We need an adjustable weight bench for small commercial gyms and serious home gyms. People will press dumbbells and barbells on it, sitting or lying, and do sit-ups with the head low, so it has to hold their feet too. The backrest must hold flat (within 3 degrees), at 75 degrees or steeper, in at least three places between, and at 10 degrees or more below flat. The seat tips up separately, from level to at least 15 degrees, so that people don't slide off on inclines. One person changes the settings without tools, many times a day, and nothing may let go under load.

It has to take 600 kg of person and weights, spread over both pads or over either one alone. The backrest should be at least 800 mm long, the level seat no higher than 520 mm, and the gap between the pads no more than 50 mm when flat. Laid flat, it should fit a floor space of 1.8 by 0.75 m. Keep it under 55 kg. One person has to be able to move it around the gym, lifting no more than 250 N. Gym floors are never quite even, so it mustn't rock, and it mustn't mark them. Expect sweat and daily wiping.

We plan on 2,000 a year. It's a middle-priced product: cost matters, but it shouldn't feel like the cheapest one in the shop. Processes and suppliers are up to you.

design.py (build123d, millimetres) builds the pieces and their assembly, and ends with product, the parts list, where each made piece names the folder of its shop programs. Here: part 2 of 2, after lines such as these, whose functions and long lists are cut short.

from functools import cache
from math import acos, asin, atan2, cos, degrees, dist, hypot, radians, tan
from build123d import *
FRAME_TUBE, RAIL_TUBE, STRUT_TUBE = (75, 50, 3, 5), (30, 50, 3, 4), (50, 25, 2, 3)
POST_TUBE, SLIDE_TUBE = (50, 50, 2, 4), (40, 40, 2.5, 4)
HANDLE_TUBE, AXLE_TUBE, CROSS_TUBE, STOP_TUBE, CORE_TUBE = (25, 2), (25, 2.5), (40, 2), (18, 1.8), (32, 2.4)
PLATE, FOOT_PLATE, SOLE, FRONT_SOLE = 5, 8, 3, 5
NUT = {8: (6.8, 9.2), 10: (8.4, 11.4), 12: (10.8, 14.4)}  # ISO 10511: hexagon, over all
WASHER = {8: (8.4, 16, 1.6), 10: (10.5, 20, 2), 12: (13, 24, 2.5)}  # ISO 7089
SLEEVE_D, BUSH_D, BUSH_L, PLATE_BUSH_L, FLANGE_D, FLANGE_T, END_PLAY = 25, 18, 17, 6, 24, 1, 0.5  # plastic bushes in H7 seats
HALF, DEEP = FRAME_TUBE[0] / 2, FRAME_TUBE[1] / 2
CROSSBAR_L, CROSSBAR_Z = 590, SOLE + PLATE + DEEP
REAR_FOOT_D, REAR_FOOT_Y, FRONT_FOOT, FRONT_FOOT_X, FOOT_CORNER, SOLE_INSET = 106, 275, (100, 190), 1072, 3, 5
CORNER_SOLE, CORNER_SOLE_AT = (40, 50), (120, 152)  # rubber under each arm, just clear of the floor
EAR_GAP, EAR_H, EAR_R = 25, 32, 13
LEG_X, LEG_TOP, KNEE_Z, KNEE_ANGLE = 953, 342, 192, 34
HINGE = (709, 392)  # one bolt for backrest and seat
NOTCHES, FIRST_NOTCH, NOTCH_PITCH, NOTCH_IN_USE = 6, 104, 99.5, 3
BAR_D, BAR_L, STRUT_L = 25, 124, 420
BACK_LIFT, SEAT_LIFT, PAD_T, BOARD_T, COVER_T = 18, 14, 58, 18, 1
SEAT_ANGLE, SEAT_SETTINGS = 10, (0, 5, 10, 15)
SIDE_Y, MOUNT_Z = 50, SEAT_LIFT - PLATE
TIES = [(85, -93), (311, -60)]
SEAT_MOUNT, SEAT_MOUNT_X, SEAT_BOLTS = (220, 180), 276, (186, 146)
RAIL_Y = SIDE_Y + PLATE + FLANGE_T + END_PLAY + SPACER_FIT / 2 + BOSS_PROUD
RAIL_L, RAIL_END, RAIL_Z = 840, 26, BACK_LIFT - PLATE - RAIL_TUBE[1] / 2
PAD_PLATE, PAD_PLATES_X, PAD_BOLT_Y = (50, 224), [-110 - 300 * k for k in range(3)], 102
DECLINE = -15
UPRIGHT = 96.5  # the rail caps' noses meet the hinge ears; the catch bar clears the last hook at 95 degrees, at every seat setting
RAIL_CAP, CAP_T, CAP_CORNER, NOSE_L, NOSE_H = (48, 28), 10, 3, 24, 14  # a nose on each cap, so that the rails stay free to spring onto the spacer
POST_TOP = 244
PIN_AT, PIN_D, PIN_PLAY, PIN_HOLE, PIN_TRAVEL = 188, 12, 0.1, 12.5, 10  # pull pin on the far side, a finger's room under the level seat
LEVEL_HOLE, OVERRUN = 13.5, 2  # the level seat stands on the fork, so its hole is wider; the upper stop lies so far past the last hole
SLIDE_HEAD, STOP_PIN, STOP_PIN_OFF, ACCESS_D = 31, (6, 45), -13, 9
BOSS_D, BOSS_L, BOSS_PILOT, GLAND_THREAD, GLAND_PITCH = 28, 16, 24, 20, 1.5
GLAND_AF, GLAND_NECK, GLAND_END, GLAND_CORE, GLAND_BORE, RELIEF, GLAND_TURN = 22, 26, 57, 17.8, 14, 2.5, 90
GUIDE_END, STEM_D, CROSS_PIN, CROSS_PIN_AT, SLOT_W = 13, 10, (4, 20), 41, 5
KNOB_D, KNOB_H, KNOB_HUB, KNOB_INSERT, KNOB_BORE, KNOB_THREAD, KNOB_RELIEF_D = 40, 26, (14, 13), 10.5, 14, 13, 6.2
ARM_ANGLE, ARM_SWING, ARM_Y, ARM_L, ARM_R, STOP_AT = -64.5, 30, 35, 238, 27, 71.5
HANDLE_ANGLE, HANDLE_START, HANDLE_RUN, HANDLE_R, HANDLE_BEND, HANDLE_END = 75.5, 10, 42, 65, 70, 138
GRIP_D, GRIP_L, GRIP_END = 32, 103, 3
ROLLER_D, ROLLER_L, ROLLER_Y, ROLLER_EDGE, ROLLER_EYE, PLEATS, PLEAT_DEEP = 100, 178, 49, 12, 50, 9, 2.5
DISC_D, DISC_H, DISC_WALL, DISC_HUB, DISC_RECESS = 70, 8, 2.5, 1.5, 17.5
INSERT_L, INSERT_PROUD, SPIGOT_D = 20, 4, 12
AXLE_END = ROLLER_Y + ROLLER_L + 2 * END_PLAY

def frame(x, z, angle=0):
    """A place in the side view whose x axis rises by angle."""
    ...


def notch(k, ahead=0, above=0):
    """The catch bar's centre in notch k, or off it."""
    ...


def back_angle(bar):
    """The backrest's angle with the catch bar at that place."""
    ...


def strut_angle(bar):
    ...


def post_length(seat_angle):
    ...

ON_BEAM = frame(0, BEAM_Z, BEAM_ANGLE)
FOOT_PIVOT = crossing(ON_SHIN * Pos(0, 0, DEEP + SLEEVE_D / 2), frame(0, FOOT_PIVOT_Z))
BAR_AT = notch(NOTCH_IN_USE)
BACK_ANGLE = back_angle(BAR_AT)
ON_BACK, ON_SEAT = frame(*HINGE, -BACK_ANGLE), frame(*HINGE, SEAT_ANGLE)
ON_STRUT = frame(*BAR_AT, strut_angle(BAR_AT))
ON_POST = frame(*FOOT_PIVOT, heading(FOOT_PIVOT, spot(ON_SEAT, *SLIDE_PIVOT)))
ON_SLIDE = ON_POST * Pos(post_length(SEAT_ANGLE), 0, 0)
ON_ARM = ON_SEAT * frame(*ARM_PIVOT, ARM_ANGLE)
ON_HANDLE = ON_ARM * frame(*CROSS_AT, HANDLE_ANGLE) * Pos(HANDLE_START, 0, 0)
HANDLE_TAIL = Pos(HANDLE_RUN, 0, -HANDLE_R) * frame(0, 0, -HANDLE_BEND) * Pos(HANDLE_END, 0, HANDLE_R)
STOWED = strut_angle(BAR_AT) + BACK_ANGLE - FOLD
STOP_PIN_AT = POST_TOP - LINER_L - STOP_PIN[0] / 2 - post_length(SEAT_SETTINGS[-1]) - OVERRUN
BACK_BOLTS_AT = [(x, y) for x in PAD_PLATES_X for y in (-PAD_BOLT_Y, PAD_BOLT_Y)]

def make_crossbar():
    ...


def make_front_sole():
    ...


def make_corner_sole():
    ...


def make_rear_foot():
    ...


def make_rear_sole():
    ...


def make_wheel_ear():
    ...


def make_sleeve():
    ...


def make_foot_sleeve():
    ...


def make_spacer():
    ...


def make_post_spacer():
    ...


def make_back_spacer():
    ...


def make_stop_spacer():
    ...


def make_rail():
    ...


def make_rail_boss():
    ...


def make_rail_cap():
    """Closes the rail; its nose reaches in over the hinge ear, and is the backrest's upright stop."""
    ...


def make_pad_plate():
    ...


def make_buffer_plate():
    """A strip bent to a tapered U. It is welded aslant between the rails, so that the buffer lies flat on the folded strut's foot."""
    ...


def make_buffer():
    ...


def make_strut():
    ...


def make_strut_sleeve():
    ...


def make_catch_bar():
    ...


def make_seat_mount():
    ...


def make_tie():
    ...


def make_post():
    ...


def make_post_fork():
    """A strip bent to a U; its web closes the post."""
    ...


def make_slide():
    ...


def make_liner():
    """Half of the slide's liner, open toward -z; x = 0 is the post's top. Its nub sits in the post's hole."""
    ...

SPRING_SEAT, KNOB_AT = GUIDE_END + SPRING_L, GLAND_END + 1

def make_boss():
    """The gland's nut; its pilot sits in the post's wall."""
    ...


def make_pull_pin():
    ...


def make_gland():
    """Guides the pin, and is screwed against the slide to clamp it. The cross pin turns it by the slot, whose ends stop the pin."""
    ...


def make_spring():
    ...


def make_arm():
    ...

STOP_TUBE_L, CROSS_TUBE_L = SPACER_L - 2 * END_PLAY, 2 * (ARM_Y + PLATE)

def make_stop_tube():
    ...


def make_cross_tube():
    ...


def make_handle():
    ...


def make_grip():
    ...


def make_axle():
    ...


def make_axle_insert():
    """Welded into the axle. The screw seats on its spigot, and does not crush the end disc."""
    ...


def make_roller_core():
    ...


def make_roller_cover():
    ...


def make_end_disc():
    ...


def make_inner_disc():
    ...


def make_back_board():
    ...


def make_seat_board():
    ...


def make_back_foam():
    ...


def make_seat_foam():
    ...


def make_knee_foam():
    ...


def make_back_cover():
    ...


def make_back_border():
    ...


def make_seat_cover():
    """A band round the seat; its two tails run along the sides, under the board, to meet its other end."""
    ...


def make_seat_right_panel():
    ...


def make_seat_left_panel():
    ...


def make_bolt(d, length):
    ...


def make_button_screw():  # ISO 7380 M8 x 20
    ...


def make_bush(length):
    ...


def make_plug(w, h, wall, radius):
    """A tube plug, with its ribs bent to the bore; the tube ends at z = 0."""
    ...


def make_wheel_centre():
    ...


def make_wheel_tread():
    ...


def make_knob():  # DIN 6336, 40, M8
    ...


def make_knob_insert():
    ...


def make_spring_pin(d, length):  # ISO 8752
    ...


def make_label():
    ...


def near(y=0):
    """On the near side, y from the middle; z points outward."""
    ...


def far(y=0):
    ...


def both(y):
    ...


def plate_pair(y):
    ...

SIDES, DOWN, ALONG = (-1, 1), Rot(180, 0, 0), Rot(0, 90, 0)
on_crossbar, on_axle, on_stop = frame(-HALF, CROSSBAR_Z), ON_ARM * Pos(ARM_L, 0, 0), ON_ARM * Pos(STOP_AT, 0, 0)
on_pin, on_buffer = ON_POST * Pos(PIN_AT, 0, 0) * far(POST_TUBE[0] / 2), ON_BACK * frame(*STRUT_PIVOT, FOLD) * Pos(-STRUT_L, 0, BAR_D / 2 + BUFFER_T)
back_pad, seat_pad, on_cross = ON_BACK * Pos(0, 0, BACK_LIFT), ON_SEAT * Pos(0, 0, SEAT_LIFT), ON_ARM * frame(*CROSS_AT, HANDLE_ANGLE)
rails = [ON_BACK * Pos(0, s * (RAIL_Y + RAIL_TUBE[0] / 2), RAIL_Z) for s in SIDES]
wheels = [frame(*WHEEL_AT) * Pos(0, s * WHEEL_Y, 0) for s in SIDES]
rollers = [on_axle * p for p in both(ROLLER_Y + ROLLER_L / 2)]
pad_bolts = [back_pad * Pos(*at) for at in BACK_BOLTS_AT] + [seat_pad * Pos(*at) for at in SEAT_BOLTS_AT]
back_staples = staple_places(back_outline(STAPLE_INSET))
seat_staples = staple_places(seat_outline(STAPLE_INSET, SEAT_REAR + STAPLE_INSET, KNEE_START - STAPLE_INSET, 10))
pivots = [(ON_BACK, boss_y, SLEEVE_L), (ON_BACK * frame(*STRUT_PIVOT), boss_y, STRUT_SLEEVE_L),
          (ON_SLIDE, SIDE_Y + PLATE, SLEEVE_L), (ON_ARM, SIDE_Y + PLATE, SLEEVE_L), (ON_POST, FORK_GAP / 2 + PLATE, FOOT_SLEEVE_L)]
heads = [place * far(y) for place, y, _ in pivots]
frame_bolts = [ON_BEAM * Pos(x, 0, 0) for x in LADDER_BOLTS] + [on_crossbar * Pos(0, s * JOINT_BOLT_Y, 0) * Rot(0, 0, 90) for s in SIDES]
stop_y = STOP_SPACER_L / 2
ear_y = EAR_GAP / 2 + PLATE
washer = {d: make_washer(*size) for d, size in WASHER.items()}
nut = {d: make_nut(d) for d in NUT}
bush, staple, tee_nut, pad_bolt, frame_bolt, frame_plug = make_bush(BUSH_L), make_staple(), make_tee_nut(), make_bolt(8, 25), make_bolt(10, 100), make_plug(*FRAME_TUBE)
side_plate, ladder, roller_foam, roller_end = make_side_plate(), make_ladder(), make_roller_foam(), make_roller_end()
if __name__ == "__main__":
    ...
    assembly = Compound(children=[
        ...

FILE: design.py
        frame(FRONT_FOOT_X, 0) * make_front_sole(),  # Front sole-1
        *[Pos(FRONT_FOOT_X + CORNER_SOLE_AT[0], s * CORNER_SOLE_AT[1], FRONT_SOLE - SOLE) * make_corner_sole() for s in SIDES],  # Corner sole
        *[place * near() * make_sleeve() for place in (frame(*HINGE), ON_ARM)],  # Sleeve
        frame(*FOOT_PIVOT) * near() * make_foot_sleeve(),  # Foot sleeve-1
        on_crossbar * Rot(0, 0, 90) * make_crossbar(),  # Crossbar-1
        *[on_crossbar * p * Rot(0, 0, 90) * frame_plug for p in both(CROSSBAR_L / 2)],  # Frame plug
        frame(LEG_X, LEG_TOP) * frame_plug,  # Frame plug-3
        *[Pos(-HALF, s * REAR_FOOT_Y, SOLE) * make_rear_foot() for s in SIDES],  # Rear foot
        *[Pos(-HALF, s * REAR_FOOT_Y, 0) * make_rear_sole() for s in SIDES],  # Rear sole
        *[place * p * make_wheel_ear() for place in wheels for p in plate_pair(EAR_GAP / 2)],  # Wheel ear
        *[place * near() * make_wheel_centre() for place in wheels],  # Wheel centre
        *[place * near() * make_wheel_tread() for place in wheels],  # Wheel tread
        *[place * p * make_bolt(8, 55) for place, p in zip(wheels, both(ear_y + WASHER[8][2]))],  # Wheel bolt
        *[place * p * washer[8] for place in wheels for p in both(ear_y)],  # Washer M8
        *[place * p * nut[8] for place, p in zip(wheels[::-1], both(ear_y + WASHER[8][2]))][::-1],  # Nut M8
        *[ON_BEAM * p * ladder for p in plate_pair(HALF)],  # Ladder
        *[place * far(HALF + PLATE) * frame_bolt for place in frame_bolts[:3]],  # Frame bolt
        *[place * far(HALF + WASHER[10][2]) * frame_bolt for place in frame_bolts[3:]],  # Frame bolt
        on_stop * far(stop_y + WASHER[10][2]) * make_bolt(10, 130),  # Stop bolt-1
        *[on_stop * p * washer[10] for p in both(stop_y)],  # Washer M10
        *[place * near(HALF + PLATE) * washer[10] for place in frame_bolts],  # Washer M10
        *[place * far(HALF) * washer[10] for place in frame_bolts[3:]],  # Washer M10
        *[place * near(HALF + PLATE + WASHER[10][2]) * nut[10] for place in frame_bolts],  # Nut M10
        on_stop * near(stop_y + WASHER[10][2]) * nut[10],  # Nut M10-6
        *[place * make_bolt(12, 200) for place in heads[:2]],  # Back bolt
        *[place * make_bolt(12, 130) for place in heads[2:4]],  # Seat bolt
        heads[4] * make_bolt(12, 120),  # Post bolt-1
        *[place * near(y) * washer[12] for place, y, _ in pivots],  # Washer M12
        *[place * near(y + WASHER[12][2]) * nut[12] for place, y, _ in pivots],  # Nut M12
        *[place * p * bush for place, _, length in pivots for p in both(length / 2)],  # Bush
        *[ON_SEAT * p * make_bush(PLATE_BUSH_L) for p in both(SIDE_Y + PLATE)],  # Plate bush
        *[place * near() * make_back_spacer() for place, _, _ in pivots[:2]],  # Back spacer
        *[place * near() * make_spacer() for place, _, _ in pivots[2:4]],  # Spacer
        ON_POST * near() * make_post_spacer(),  # Post spacer-1
        on_stop * near() * make_stop_spacer(),  # Stop spacer-1
        *[place * p * make_rail_boss() for place, _, _ in pivots[:2] for p in both(RAIL_Y + RAIL_TUBE[0] / 2)],  # Rail boss
        *[place * make_rail() for place in rails],  # Rail
        *[place * Pos(RAIL_END, 0, 0) * p * ALONG * make_rail_cap() for place, p in zip(rails, (Pos(), Pos(CAP_T, 0, 0) * Rot(0, 0, 180)))],  # Rail cap
        *[place * frame(RAIL_END - RAIL_L, 0, 90) * make_plug(*RAIL_TUBE) for place in rails],  # Rail plug
        *[ON_BACK * Pos(x, 0, BACK_LIFT - PLATE) * make_pad_plate() for x in PAD_PLATES_X],  # Pad plate
        on_buffer * make_buffer_plate(),  # Buffer plate-1
        on_buffer * DOWN * make_buffer(),  # Buffer-1
        ON_STRUT * make_strut(),  # Strut-1
        ON_STRUT * near() * make_catch_bar(),  # Catch bar-1
        ON_STRUT * Pos(STRUT_L, 0, 0) * near() * make_strut_sleeve(),  # Strut sleeve-1
        *[ON_SEAT * p * side_plate for p in plate_pair(SIDE_Y)],  # Side plate
        *[ON_SEAT * frame(*at) * near() * make_tie() for at in TIES],  # Tie
        ON_SEAT * frame(SEAT_MOUNT_X, MOUNT_Z) * make_seat_mount(),  # Seat mount-1
        ON_POST * make_post(),  # Post-1
        ON_POST * make_post_fork(),  # Post fork-1
        *[ON_POST * Pos(POST_TOP, 0, 0) * p * make_liner() for p in both(0)],  # Liner
        on_pin * make_boss(),  # Boss-1
        on_pin * make_pull_pin(),  # Pull pin-1
        on_pin * Pos(0, 0, GUIDE_END) * make_spring(),  # Spring-1
        on_pin * make_gland(),  # Gland-1
        on_pin * Pos(0, 0, CROSS_PIN_AT) * near() * make_spring_pin(*CROSS_PIN),  # Cross pin-1
        on_pin * Pos(0, 0, KNOB_AT) * make_knob(),  # Knob-1
        on_pin * Pos(0, 0, KNOB_AT) * make_knob_insert(),  # Knob insert-1
        ON_SLIDE * make_slide(),  # Slide-1
        ON_SLIDE * Pos(SLIDE_HEAD, 0, 0) * ALONG * make_plug(*SLIDE_TUBE),  # Slide plug-1
        ON_SLIDE * near() * make_sleeve(),  # Slide sleeve-1
        ON_SLIDE * Pos(STOP_PIN_AT, 0, STOP_PIN_OFF) * near() * make_spring_pin(*STOP_PIN),  # Stop pin-1
        *[ON_ARM * p * make_arm() for p in plate_pair(ARM_Y)],  # Arm
        on_stop * near() * make_stop_tube(),  # Stop tube-1
        on_cross * near() * make_cross_tube(),  # Cross tube-1
        *[on_cross * p * make_plug(CROSS_TUBE[0], *CROSS_TUBE, CROSS_TUBE[0] / 2) for p in both(CROSS_TUBE_L / 2)],  # Round plug
        ON_HANDLE * make_handle(),  # Handle-1
        ON_HANDLE * HANDLE_TAIL * ALONG * make_grip(),  # Grip-1
        ON_HANDLE * HANDLE_TAIL * Pos((GRIP_END - GRIP_L - HANDLE_END) / 2, 0, 0) * ALONG * make_label(),  # Label-1

        on_axle * near() * make_axle(),  # Axle-1
        *[on_axle * p * make_axle_insert() for p in both(AXLE_END)],  # Axle insert
        *[on_axle * p * DOWN * make_inner_disc() for p in both(ROLLER_Y - END_PLAY)],  # Inner disc
        *[place * make_roller_core() for place in rollers],  # Roller core
        *[place * roller_foam for place in rollers],  # Roller foam
        *[place * make_roller_cover() for place in rollers],  # Roller cover
        *[place * p * roller_end for place in rollers for p in (Pos(), DOWN)],  # Roller end
        *[on_axle * p * make_end_disc() for p in both(AXLE_END)],  # End disc
        *[on_axle * p * make_button_screw() for p in both(AXLE_END + DISC_WALL + WASHER[8][2])],  # Roller screw, thread lock
        back_pad * make_back_board(),  # Back board-1
        back_pad * make_back_foam(),  # Back foam-1
        back_pad * make_back_cover(),  # Back cover-1
        back_pad * make_back_border(),  # Back border-1
        seat_pad * make_seat_board(),  # Seat board-1
        seat_pad * make_seat_foam(),  # Seat foam-1
        seat_pad * make_knee_foam(),  # Knee foam-1
        seat_pad * make_seat_cover(),  # Seat cover-1
        seat_pad * make_seat_right_panel(),  # Seat right panel-1
        seat_pad * make_seat_left_panel(),  # Seat left panel-1
        *[back_pad * place * staple for place in back_staples],  # Staple
        *[seat_pad * place * staple for place in seat_staples],  # Staple
        *[place * Pos(0, 0, BOARD_T) * tee_nut for place in pad_bolts],  # Tee nut
        *[place * DOWN * Pos(0, 0, PLATE) * washer[8] for place in pad_bolts],  # Washer M8
        *[place * DOWN * Pos(0, 0, PLATE + WASHER[8][2]) * pad_bolt for place in pad_bolts],  # Pad bolt, thread lock

        *[on_axle * p * washer[8] for p in both(AXLE_END + DISC_WALL)],  # Washer M8
    ])

    def copies(piece, *numbers):
        return [f"{piece}-{k}" for k in numbers]

    def first(*pieces):
        return [f"{piece}-1" for piece in pieces]

    def two(*pieces):
        return [f"{piece}-{k}" for piece in pieces for k in (1, 2)]

    def made(finish, material, *names, **more):
        return {name: {"folder": name.lower().replace(" ", "_"), "material": material, "finish": finish, **more} for name in names}

    def thread(male, d, pitch, start, end):
        return {"threads": [{"male": male, "d": d, "pitch": pitch, "from": [0, 0, start], "to": [0, 0, end]}]}

    def bought(name, material, finish, **more):
        return {"bought": name, "material": material, "finish": finish, **more}

    def shank_bolt(d, pitch, length, grade=8.8):
        threaded = 2 * d + (6 if length <= 125 else 12)
        return bought(f"hexagon bolt ISO 4014 M{d} x {length}, class {grade}", f"steel {grade}", "zinc steel", **thread(True, d, pitch, threaded - length, -length))

    def xyz(place):
        return list(place.position)

    def way(place, x, z):
        return list((place * Pos(x, 0, z)).position - place.position)

    def put(what, direction=None, travel=250):
        return {"put": [what] if isinstance(what, str) else what, **({"from": direction, "travel": travel} if direction else {})}

    def group(name, steps, direction, travel=500):
        return [{"group": name, "steps": steps}, put("@" + name, direction, travel)]

    UP, UNDER, FRONT, REAR, NEAR, FAR = [0, 0, 1], [0, 0, -1], [1, 0, 0], [-1, 0, 0], [0, -1, 0], [0, 1, 0]

    def sides(piece, k=1, travel=250):
        """Steps for the k-th pair of a piece, one from each side."""
        return [put(f"{piece}-{2 * k - 1}", NEAR, travel), put(f"{piece}-{2 * k}", FAR, travel)]

    def from_below(piece, numbers, down):
        """Steps for pad fasteners, which come in from the side and then up."""
        return [{"put": copies(piece, *group), "path": [[40 * v for v in down], [0, s * 200, 0]]} for s, group in zip(SIDES, (numbers[::2], numbers[1::2]))]

    def prop(k, ahead=0, above=0):
        """Joint values with the catch bar in notch k, or off it."""
        bar = notch(k, ahead, above)
        lift = back_angle(bar) - BACK_ANGLE
        return {"back": lift, "strut": strut_angle(BAR_AT) - strut_angle(bar) - lift}

    def pivot(bolt, k):
        return [put(bolt, FAR), put(f"Washer M12-{k}", NEAR), put(f"Nut M12-{k}", NEAR)]

    def pivot_parts(bolt, k):
        return [bolt, f"Washer M12-{k}", f"Nut M12-{k}"]

    def hinge(name, on, place, sense, **more):
        return {"name": name, "type": "hinge", "on": on, "moves": name, "at": xyz(place), "axis": [0, sense, 0], **more}

    back_bolts, seat_bolts = range(1, len(BACK_BOLTS_AT) + 1), range(len(BACK_BOLTS_AT) + 1, len(pad_bolts) + 1)
    back_tacks = copies("Staple", *range(1, len(back_staples) + 1))
    seat_tacks = copies("Staple", *range(len(back_staples) + 1, len(back_staples) + len(seat_staples) + 1))
    pad_washers = lambda bolts: copies("Washer M8", *[k + 4 for k in bolts])
    ears = copies("Wheel ear", 1, 2, 3, 4)
    back_up, back_down, seat_up, seat_down = way(ON_BACK, 0, 1), way(ON_BACK, 0, -1), way(ON_SEAT, 0, 1), way(ON_SEAT, 0, -1)
    post_up = way(ON_POST, 1, 0)
    STEEL, S355, RED, CLOTH = "mild steel S235", "structural steel S355", "#c8060f paint", "#1c2026 leather"
    LEVEL, STEEPEST = (post_length(angle) - post_length(SEAT_ANGLE) for angle in (SEAT_SETTINGS[0], SEAT_SETTINGS[-1]))
    MOUTH, CLEAR = (25, 15), (52, 46)  # the catch bar in a notch's mouth, and above the hooks
    RUN_OUT = prop(NOTCHES - 1, 36)  # the bar lies on the ladder, ahead of the last hook, with the backrest just short of its stop

    product = {
        "name": "Adjustable weight bench",
        "yearly": 2000,
        "pieces": {
            **made(RED, S355, "Beam", "Neck", "Link", "Upper leg", "Lower leg", "Crossbar", "Joint plate", "Hinge ear", "Rail", "Rail boss", "Rail cap", "Buffer plate", "Seat mount", "Post", "Post fork", "Front foot"),
            **made(RED, STEEL, "Crush tube", "Sleeve", "Foot sleeve", "Rear foot", "Wheel ear", "Pad plate", "Side plate", "Tie",
                   "Arm", "Stop tube", "Cross tube", "Handle", "Axle"),
            **made(RED, STEEL, "Boss", **thread(False, GLAND_THREAD, GLAND_PITCH, -POST_TUBE[2], BOSS_L)),
            **made(RED, STEEL, "Axle insert", **thread(False, 8, 1.25, -INSERT_L, DISC_WALL)),
            **made("polished stainless steel", "stainless steel 304", "Ladder"),
            **made("zinc steel", "alloy steel 42CrMo4", "Pull pin", **thread(True, 8, 1.25, KNOB_AT + RELIEF, KNOB_AT + KNOB_THREAD)),
            **made("chrome", S355, "Strut", "Catch bar", "Strut sleeve", "Slide"),
            **made("chrome", STEEL, "Slide sleeve"),
            **made("zinc steel", S355, "Spacer", "Post spacer", "Back spacer", "Stop spacer"),  # cold-drawn precision tube
            **made("zinc steel", "free-cutting steel 11SMnPb30", "Gland", **thread(True, GLAND_THREAD, GLAND_PITCH, -POST_TUBE[2], GLAND_NECK - RELIEF)),
            **made("stainless steel", "stainless steel 304", "Spring"),
            **made("black plastic", "acetal (POM)", "Liner"),
            **made("black plastic", "PP", "End disc", "Inner disc"),
            **made("black plastic", "PVC", "Roller core"),
            **made("black rubber", "rubber NR", "Front sole", "Corner sole", "Rear sole", "Rest pad", "Buffer", "Grip"),
            **made("birch", "plywood", "Back board", "Seat board"),
            **made("dark grey foam", "foam", "Back foam", "Seat foam", "Knee foam", "Roller foam"),  # moulded polyurethane
            **made(CLOTH, "leather", "Back cover", "Back border", "Seat cover", "Seat right panel", "Seat left panel", "Roller cover", "Roller end"),
            "Frame bolt": {"bought": "ISO4017 M10x100"},
            "Pad bolt, thread lock": {"bought": "ISO4017 M8x25"}, "Roller screw, thread lock": {"bought": "ISO7380 M8x20", "finish": "zinc steel"},
            "Wheel bolt": shank_bolt(8, 1.25, 55), "Stop bolt": shank_bolt(10, 1.5, 130),
            "Back bolt": shank_bolt(12, 1.75, 200, 10.9), "Seat bolt": shank_bolt(12, 1.75, 130, 10.9), "Post bolt": shank_bolt(12, 1.75, 120, 10.9),
            **{f"Nut M{d}": {"bought": f"ISO10511 M{d}"} for d in NUT},
            **{f"Washer M{d}": {"bought": f"ISO7089 M{d}"} for d in WASHER},
            "Bush": bought("flanged plain bush 16 x 18 x 17, flange 24, plastic", "filled pa6 with solid lubricant", "dark grey plastic", grams=1.6),
            "Plate bush": bought("flanged plain bush 16 x 18 x 6, flange 24, plastic", "filled pa6 with solid lubricant", "dark grey plastic", grams=0.8),
            "Frame plug": bought("tube end plug or cap, plug for tube 75 x 50 x 2-3", "polyethylene", "black plastic", grams=24),
            "Rail plug": bought("tube end plug or cap, plug for tube 50 x 30 x 2-3", "polyethylene", "black plastic", grams=9.5),
            "Slide plug": bought("tube end plug or cap, plug for tube 40 x 40 x 1-2.5", "polyethylene", "black plastic", grams=9),
            "Round plug": bought("tube end plug or cap, plug for tube dia. 40 x 1-2.5", "polyethylene", "black plastic", grams=7.1),
            "Wheel centre": bought("solid wheel 64 x 22, bore 8, plain bearing, 50 kg", "pa6", "dark grey plastic", grams=20),
            "Wheel tread": bought("solid wheel 64 x 22, bore 8, plain bearing, 50 kg", "polyurethane", "light grey plastic", grams=32),
            "Knob": bought("star knob 40, M8 threaded bush, DIN 6336", "pa6, glass-filled", "black plastic", grams=16.5),
            "Knob insert": bought("star knob 40, M8 threaded bush, DIN 6336", "zinc steel", "zinc steel", grams=4, **thread(False, 8, 1.25, 0, KNOB_BORE)),
            "Cross pin": bought("slotted spring pin ISO 8752 4 x 20, heavy duty", "spring steel", "oiled spring steel", grams=1.2),
            "Stop pin": bought("slotted spring pin ISO 8752 6 x 45, heavy duty", "spring steel", "oiled spring steel", grams=6),
            "Tee nut": bought("drive-in tee nut M8, 15 high, flange 22", "mild steel", "zinc steel", grams=7.1, **thread(False, 8, 1.25, -13.5, 1.5)),
            "Staple": bought("staple 80/10, crown 12.8 x leg 10, upholstery", "zinc steel", "zinc steel", grams=0.15),
            "Label": bought("printed self-adhesive label 79 x 30, laminated film", "PVC", "light grey plastic", grams=1),
        },
        "bodies": {
            "frame": ["Beam-1"],
            "back": [*two("Rail", "Rail cap", "Rail plug", "Back spacer"), *copies("Rail boss", 1, 2, 3, 4), *copies("Pad plate", 1, 2, 3), *pivot_parts("Back bolt-1", 1), *pivot_parts("Back bolt-2", 2),
                     *first("Buffer plate", "Buffer", "Back board", "Back foam", "Back cover", "Back border"),
                     *back_tacks, *copies("Tee nut", *back_bolts), *copies("Pad bolt, thread lock", *back_bolts), *pad_washers(back_bolts)],
            "strut": [*first("Strut", "Catch bar", "Strut sleeve"), *copies("Bush", 3, 4)],
            "seat": [*two("Side plate", "Tie", "Plate bush", "Spacer"), *pivot_parts("Seat bolt-1", 3), *pivot_parts("Seat bolt-2", 4),
                     *first("Seat mount", "Seat board", "Seat foam", "Knee foam", "Seat cover", "Seat right panel", "Seat left panel"),
                     *seat_tacks, *copies("Tee nut", *seat_bolts), *copies("Pad bolt, thread lock", *seat_bolts), *pad_washers(seat_bolts)],
            "post": [*first("Post", "Post fork", "Boss", "Post spacer"), *two("Liner"), *pivot_parts("Post bolt-1", 5)],
            "slide": [*first("Slide", "Slide sleeve", "Slide plug", "Stop pin"), *copies("Bush", 5, 6)],
            "gland": first("Gland", "Spring"),
            "pin": first("Pull pin", "Cross pin", "Knob", "Knob insert"),
            "leg holder": [*two("Arm", "Round plug", "Axle insert", "Inner disc", "End disc", "Roller screw, thread lock"), *first("Stop tube", "Cross tube", "Handle", "Grip", "Label", "Axle", "Stop bolt", "Stop spacer"),
                           "Sleeve-2", "Nut M10-6", *copies("Washer M10", 1, 2), *copies("Washer M8", 15, 16), *copies("Bush", 7, 8)],
            **{f"roller {k}": [*[f"Roller {part}-{k}" for part in ("core", "foam", "cover")], *copies("Roller end", 2 * k - 1, 2 * k)] for k in (1, 2)},
            **{f"wheel {k}": [f"Wheel centre-{k}", f"Wheel tread-{k}"] for k in (1, 2)},
        },
        "joins": [
            # MIG welds; those of the crush tubes, and the neck's under the hinge ears, are ground flush
            *[[f"{a}-1", f"{b}-1", "weld"] for a, b in (("Beam", "Joint plate"), ("Beam", "Neck"), ("Neck", "Link"), ("Link", "Upper leg"), ("Upper leg", "Lower leg"),
                                                        ("Lower leg", "Front foot"), ("Lower leg", "Foot sleeve"), ("Strut", "Catch bar"), ("Strut", "Strut sleeve"),
                                                        ("Post", "Post fork"), ("Post", "Boss"), ("Slide", "Slide sleeve"), ("Cross tube", "Handle"))],
            *[["Beam-1", copy, "weld"] for copy in copies("Crush tube", 1, 2, 3)],
            *[[ear, copy, "weld"] for ear in two("Hinge ear") for copy in first("Beam", "Neck", "Sleeve")],
            *[["Crossbar-1", copy, "weld"] for copy in (*two("Rear foot"), *ears, *copies("Crush tube", 4, 5))],
            *[[f"Rail-{k}", copy, "weld"] for k in (1, 2) for copy in (f"Rail cap-{k}", "Buffer plate-1", *copies("Rail boss", k, k + 2), *copies("Pad plate", 1, 2, 3))],
            *[[plate, copy, "weld"] for plate in two("Side plate") for copy in ("Seat mount-1", *two("Tie"))],
            *[[arm, copy, "weld"] for arm in two("Arm") for copy in ("Sleeve-2", *first("Stop tube", "Cross tube", "Axle"))],
            *[["Axle-1", copy, "weld"] for copy in two("Axle insert")],
            *[[f"Bush-{2 * k + j}", seat, "press"] for k, seat in enumerate(("Sleeve-1", "Strut sleeve-1", "Slide sleeve-1", "Sleeve-2", "Foot sleeve-1")) for j in (1, 2)],
            *[[plug, tube, "press"] for plug, tube in zip([*copies("Frame plug", 1, 2, 3), *two("Rail plug")], ["Crossbar-1", "Crossbar-1", "Upper leg-1", *two("Rail")])],
            *[[f"Plate bush-{k}", f"Side plate-{k}", "press"] for k in (1, 2)],
            *[[plug, "Cross tube-1", "press"] for plug in two("Round plug")],
            ["Slide plug-1", "Slide-1", "press"], ["Stop pin-1", "Slide-1", "press"], ["Cross pin-1", "Pull pin-1", "press"], ["Grip-1", "Handle-1", "press"], ["Label-1", "Handle-1", "glue"],
            *[[copy, "Back board-1", "press"] for copy in copies("Tee nut", *back_bolts)],
            *[[copy, "Seat board-1", "press"] for copy in copies("Tee nut", *seat_bolts)],
            *[[f"{a}-1", f"{b}-1", "glue"] for a, b in (("Front sole", "Front foot"), ("Rest pad", "Beam"), ("Buffer", "Buffer plate"), ("Back foam", "Back board"), ("Seat foam", "Seat board"), ("Knee foam", "Seat board"))],
            *[[f"{a}-{k}", f"{b}-{k}", "glue"] for a, b in (("Rear sole", "Rear foot"), ("Roller foam", "Roller core"), ("Roller cover", "Roller foam")) for k in (1, 2)],
            *[[copy, "Front foot-1", "glue"] for copy in two("Corner sole")],
            ["Back cover-1", "Back border-1", "sew"], ["Seat cover-1", "Seat right panel-1", "sew"], ["Seat cover-1", "Seat left panel-1", "sew"],
            *[[f"Roller cover-{k}", f"Roller end-{2 * k - 1}", "sew"] for k in (1, 2)],
            *[[f"Roller end-{2 * k}", f"Roller {part}-{k}", "glue"] for k in (1, 2) for part in ("foam", "cover")],
        ],
        "joints": [
            # The ladder holds the backrest at 1.5, 20, 34, 48, 63 and 84 degrees, against downward load only; it lifts freely.
            # For decline the catch bar is lifted over the first hook, and slides down the ladder's tail onto the rest pad.
            hinge("back", "frame", ON_BACK, 1, range=[DECLINE - BACK_ANGLE, UPRIGHT - BACK_ANGLE], after={"strut": STOWED}, holds_by=["Catch bar-1", "Ladder-1"]),
            hinge("strut", "back", pivots[1][0], 1, range=[RUN_OUT["strut"], STOWED], after={"back": RUN_OUT["back"]}, holds_by="hand"),
            hinge("seat", "frame", ON_SEAT, -1),  # 0 to 15 degrees, as the post's length sets it
            hinge("post", "frame", ON_POST, 1),
            {"name": "slide", "type": "slide", "on": "post", "moves": "slide", "at": xyz(ON_SLIDE), "axis": post_up,
             "range": [LEVEL, STEEPEST + OVERRUN], "after": {"gland": GLAND_TURN, "pin": PIN_TRAVEL}, "holds_by": ["Pull pin-1", "Slide-1"]},
            # A quarter turn of the knob frees the slide; turned on, the gland comes out
            {"name": "gland", "type": "screw", "on": "post", "moves": "gland", "at": xyz(on_pin), "axis": FAR, "pitch": GLAND_PITCH, "range": [0, 360 * (BOSS_L + POST_TUBE[2]) / GLAND_PITCH], "comes_out": True},
            {"name": "pin", "type": "slide", "on": "gland", "moves": "pin", "at": xyz(on_pin), "axis": FAR, "range": [0, PIN_TRAVEL]},
            hinge("leg holder", "seat", ON_ARM, -1, range=[0, ARM_SWING], holds_by="hand"),
            *[hinge(f"roller {k}", "leg holder", place, 1) for k, place in enumerate(rollers, 1)],
            *[hinge(f"wheel {k}", "frame", place, 1) for k, place in enumerate(wheels, 1)],
        ],
        "loops": [{"between": ["slide", "seat"], "at": xyz(ON_SLIDE), "axis": FAR}],
        "stops": [
            {"joint": "back", "at": DECLINE - BACK_ANGLE, "between": ["Catch bar-1", "Rest pad-1"]},
            {"joint": "back", "at": UPRIGHT - BACK_ANGLE, "between": ["Rail cap-1", "Hinge ear-1"]},
            {"joint": "strut", "at": STOWED, "between": ["Catch bar-1", "Buffer-1"]},
            {"joint": "slide", "at": LEVEL, "between": ["Slide-1", "Post fork-1"]},
            {"joint": "slide", "at": STEEPEST + OVERRUN, "between": ["Stop pin-1", "Liner-1"]},
            {"joint": "gland", "at": 0, "between": ["Gland-1", "Slide-1"]},
            *[{"joint": "pin", "at": at, "between": ["Cross pin-1", "Gland-1"]} for at in (0, PIN_TRAVEL)],
            *[{"joint": "leg holder", "at": at, "between": ["Stop spacer-1", "Side plate-1"]} for at in (0, ARM_SWING)],
        ],
        "springs": [{"copy": "Spring-1", "from": ["pin", xyz(on_pin * Pos(0, 0, GUIDE_END))], "to": ["gland", xyz(on_pin * Pos(0, 0, SPRING_SEAT))]}],
        "order": [
            # Each weldment is coated before anything is pressed, glued or bolted to it
            put("Beam-1"), put(copies("Crush tube", 1, 2, 3), NEAR), put("Joint plate-1", REAR), put("Neck-1", FRONT), *sides("Hinge ear"), put("Sleeve-1", UP),
            put("Link-1", FRONT), put("Upper leg-1", FRONT), put("Lower leg-1", UNDER),
            put("Foot sleeve-1", FRONT), put("Front foot-1", UNDER), put("Front sole-1", UNDER), put(two("Corner sole"), UNDER), put("Rest pad-1", UP), put("Frame plug-3", UP),
            *sides("Bush", 1), *sides("Bush", 5), put("Post spacer-1", NEAR),
            *group("crossbar", [
                put("Crossbar-1"), put(copies("Crush tube", 4, 5), REAR), put(two("Rear foot"), UNDER), put(ears, REAR), put(two("Rear sole"), UNDER), *sides("Frame plug"),
                put(two("Wheel centre", "Wheel tread"), REAR), put(copies("Washer M8", 1, 2, 3, 4), REAR), *sides("Wheel bolt"), put("Nut M8-1", FAR, 50), put("Nut M8-2", NEAR, 50)], REAR),
            put(copies("Washer M10", 8, 9), REAR), put(copies("Frame bolt", 4, 5), REAR), put(copies("Washer M10", 6, 7), FRONT, 50), put(copies("Nut M10", 4, 5), FRONT, 50),
            *sides("Ladder"), put(copies("Frame bolt", 1, 2, 3), FAR), put(copies("Washer M10", 3, 4, 5), NEAR), put(copies("Nut M10", 1, 2, 3), NEAR),
            *group("post", [
                put("Post-1"), put("Post fork-1", way(ON_POST, -1, 0)), put("Boss-1", FAR),
                *[{"put": [f"Liner-{k}"], "path": [[0, -s * POST_TUBE[2], 0], [100 * v for v in post_up]]} for k, s in zip((1, 2), SIDES)],
                *group("slide", [put("Slide-1"), put("Slide sleeve-1", NEAR), *sides("Bush", 3), put("Slide plug-1", post_up)], post_up),
                put("Stop pin-1", FAR), put("Spacer-1", NEAR),
                # the knob goes on with high-strength thread lock
                *group("pull pin", [put("Pull pin-1"), put("Spring-1", FAR), put("Gland-1", FAR), put("Cross pin-1", way(ON_POST, 0, 1), 50), put(first("Knob", "Knob insert"), FAR)], FAR)], FRONT),
            *pivot("Post bolt-1", 5),
            *group("seat carrier", [put("Side plate-2"), put(two("Tie"), NEAR), put("Side plate-1", NEAR), put("Seat mount-1", seat_up), *sides("Plate bush")], UP),
            put("Back spacer-1", NEAR), *pivot("Seat bolt-1", 3),
            *group("strut", [put("Strut-1"), put("Catch bar-1", way(ON_STRUT, -1, 0)), put("Strut sleeve-1", way(ON_STRUT, 1, 0)), *sides("Bush", 2), put("Back spacer-2", NEAR)], way(ON_BEAM, 1, 0.8)),
            *group("back frame", [
                put("Pad plate-1"), put(two("Rail"), back_down), *sides("Rail boss"), *sides("Rail boss", 2), put(copies("Pad plate", 2, 3), back_up),
                put("Buffer plate-1", back_down), put(two("Rail cap"), way(ON_BACK, 1, 0)),
                put(two("Rail plug"), way(ON_BACK, -1, 0)), put("Buffer-1", way(on_buffer, 0, -1))], back_up),
            *pivot("Back bolt-1", 1), *pivot("Back bolt-2", 2),
            *group("leg holder", [
                put("Arm-2"), put(["Sleeve-2", *first("Stop tube", "Cross tube", "Axle")], NEAR, 500), put("Arm-1", NEAR), put("Handle-1", way(ON_HANDLE, 1, 0)),
                *sides("Axle insert"), *sides("Bush", 4), put("Spacer-2", NEAR), *sides("Round plug"), put("Label-1", way(ON_HANDLE * HANDLE_TAIL, 1, 0)), put("Grip-1", way(ON_HANDLE * HANDLE_TAIL, 1, 0))], FRONT),
            *pivot("Seat bolt-2", 4), put("Stop spacer-1", NEAR), *sides("Washer M10"), put("Stop bolt-1", FAR), put("Nut M10-6", NEAR), *sides("Inner disc"),
            *[step for k, outside, inside in ((1, NEAR, FAR), (2, FAR, NEAR)) for step in group(f"roller {k}", [
                put(f"Roller core-{k}"), put(f"Roller foam-{k}", outside), put(f"Roller end-{2 * k}", inside),
                # the sleeve, sewn to its outer end only, goes over the foam with its mouth open
                *group(f"roller cover {k}", [put(f"Roller cover-{k}"), put(f"Roller end-{2 * k - 1}", outside)], outside)], outside)],
            *sides("End disc"), *sides("Washer M8", 8), *sides("Roller screw, thread lock"),
            *group("back pad", [
                put("Back board-1"), put(copies("Tee nut", *back_bolts), back_up), put("Back foam-1", back_up),
                *group("back cover", [put("Back cover-1"), put("Back border-1", back_down)], back_up), put(back_tacks, back_down)], UP),
            put(pad_washers(back_bolts), back_down, 60), put(copies("Pad bolt, thread lock", *back_bolts), back_down, 60),
            *group("seat pad", [
                put("Seat board-1"), put(copies("Tee nut", *seat_bolts), seat_up), put("Seat foam-1", seat_up), put("Knee foam-1", seat_down),
                *group("seat cover", [put("Seat cover-1"), put("Seat right panel-1", NEAR), put("Seat left panel-1", FAR)], seat_up), put(seat_tacks, seat_down)], seat_up),

            *from_below("Washer M8", [k + 4 for k in seat_bolts], seat_down), *from_below("Pad bolt, thread lock", seat_bolts, seat_down),
        ],
        "show": [
            {"move": {"gland": GLAND_TURN}, "seconds": 0.2}, {"move": {"pin": PIN_TRAVEL}, "seconds": 0.2}, {"move": {"slide": LEVEL}, "seconds": 0.6}, {"move": {"slide": STEEPEST}, "seconds": 0.9},
            {"move": {"pin": 0}, "seconds": 0.2}, {"move": {"gland": 0}, "seconds": 0.2},
            *[{"move": prop(k, *off), "seconds": 0.35, "steady": True} for k, off in ((NOTCH_IN_USE, MOUTH), *[(k, CLEAR) for k in range(NOTCH_IN_USE, -1, -1)])],
            {"move": {"strut": STOWED}, "seconds": 0.3}, {"move": {"back": DECLINE - BACK_ANGLE}, "seconds": 0.8},
            {"move": {"leg holder": ARM_SWING, "roller 1": 90, "roller 2": 90}, "seconds": 1},
        ],
        "carries": [{"on": ["Back cover-1"], "newtons": 2950}, {"on": ["Seat cover-1"], "newtons": 2950}],  # 600 kg in all
        "spec": {
            "size": [1605, 655, 1085], "grams": 42000,
            "work": [{"drive": "pin", "by": "hand", "out": "pin", "travel": PIN_TRAVEL}],
            "loads": [*[{"on": copy, "newtons": 5900, "way": UNDER} for copy in first("Back cover", "Seat cover")],  # the rated 600 kg on one pad alone
                      {"on": "Grip-1", "newtons": 250, "way": UP}, *[{"on": copy, "newtons": 400, "way": way(ON_ARM, 0, 1)} for copy in two("Roller core")]],
        },
    }
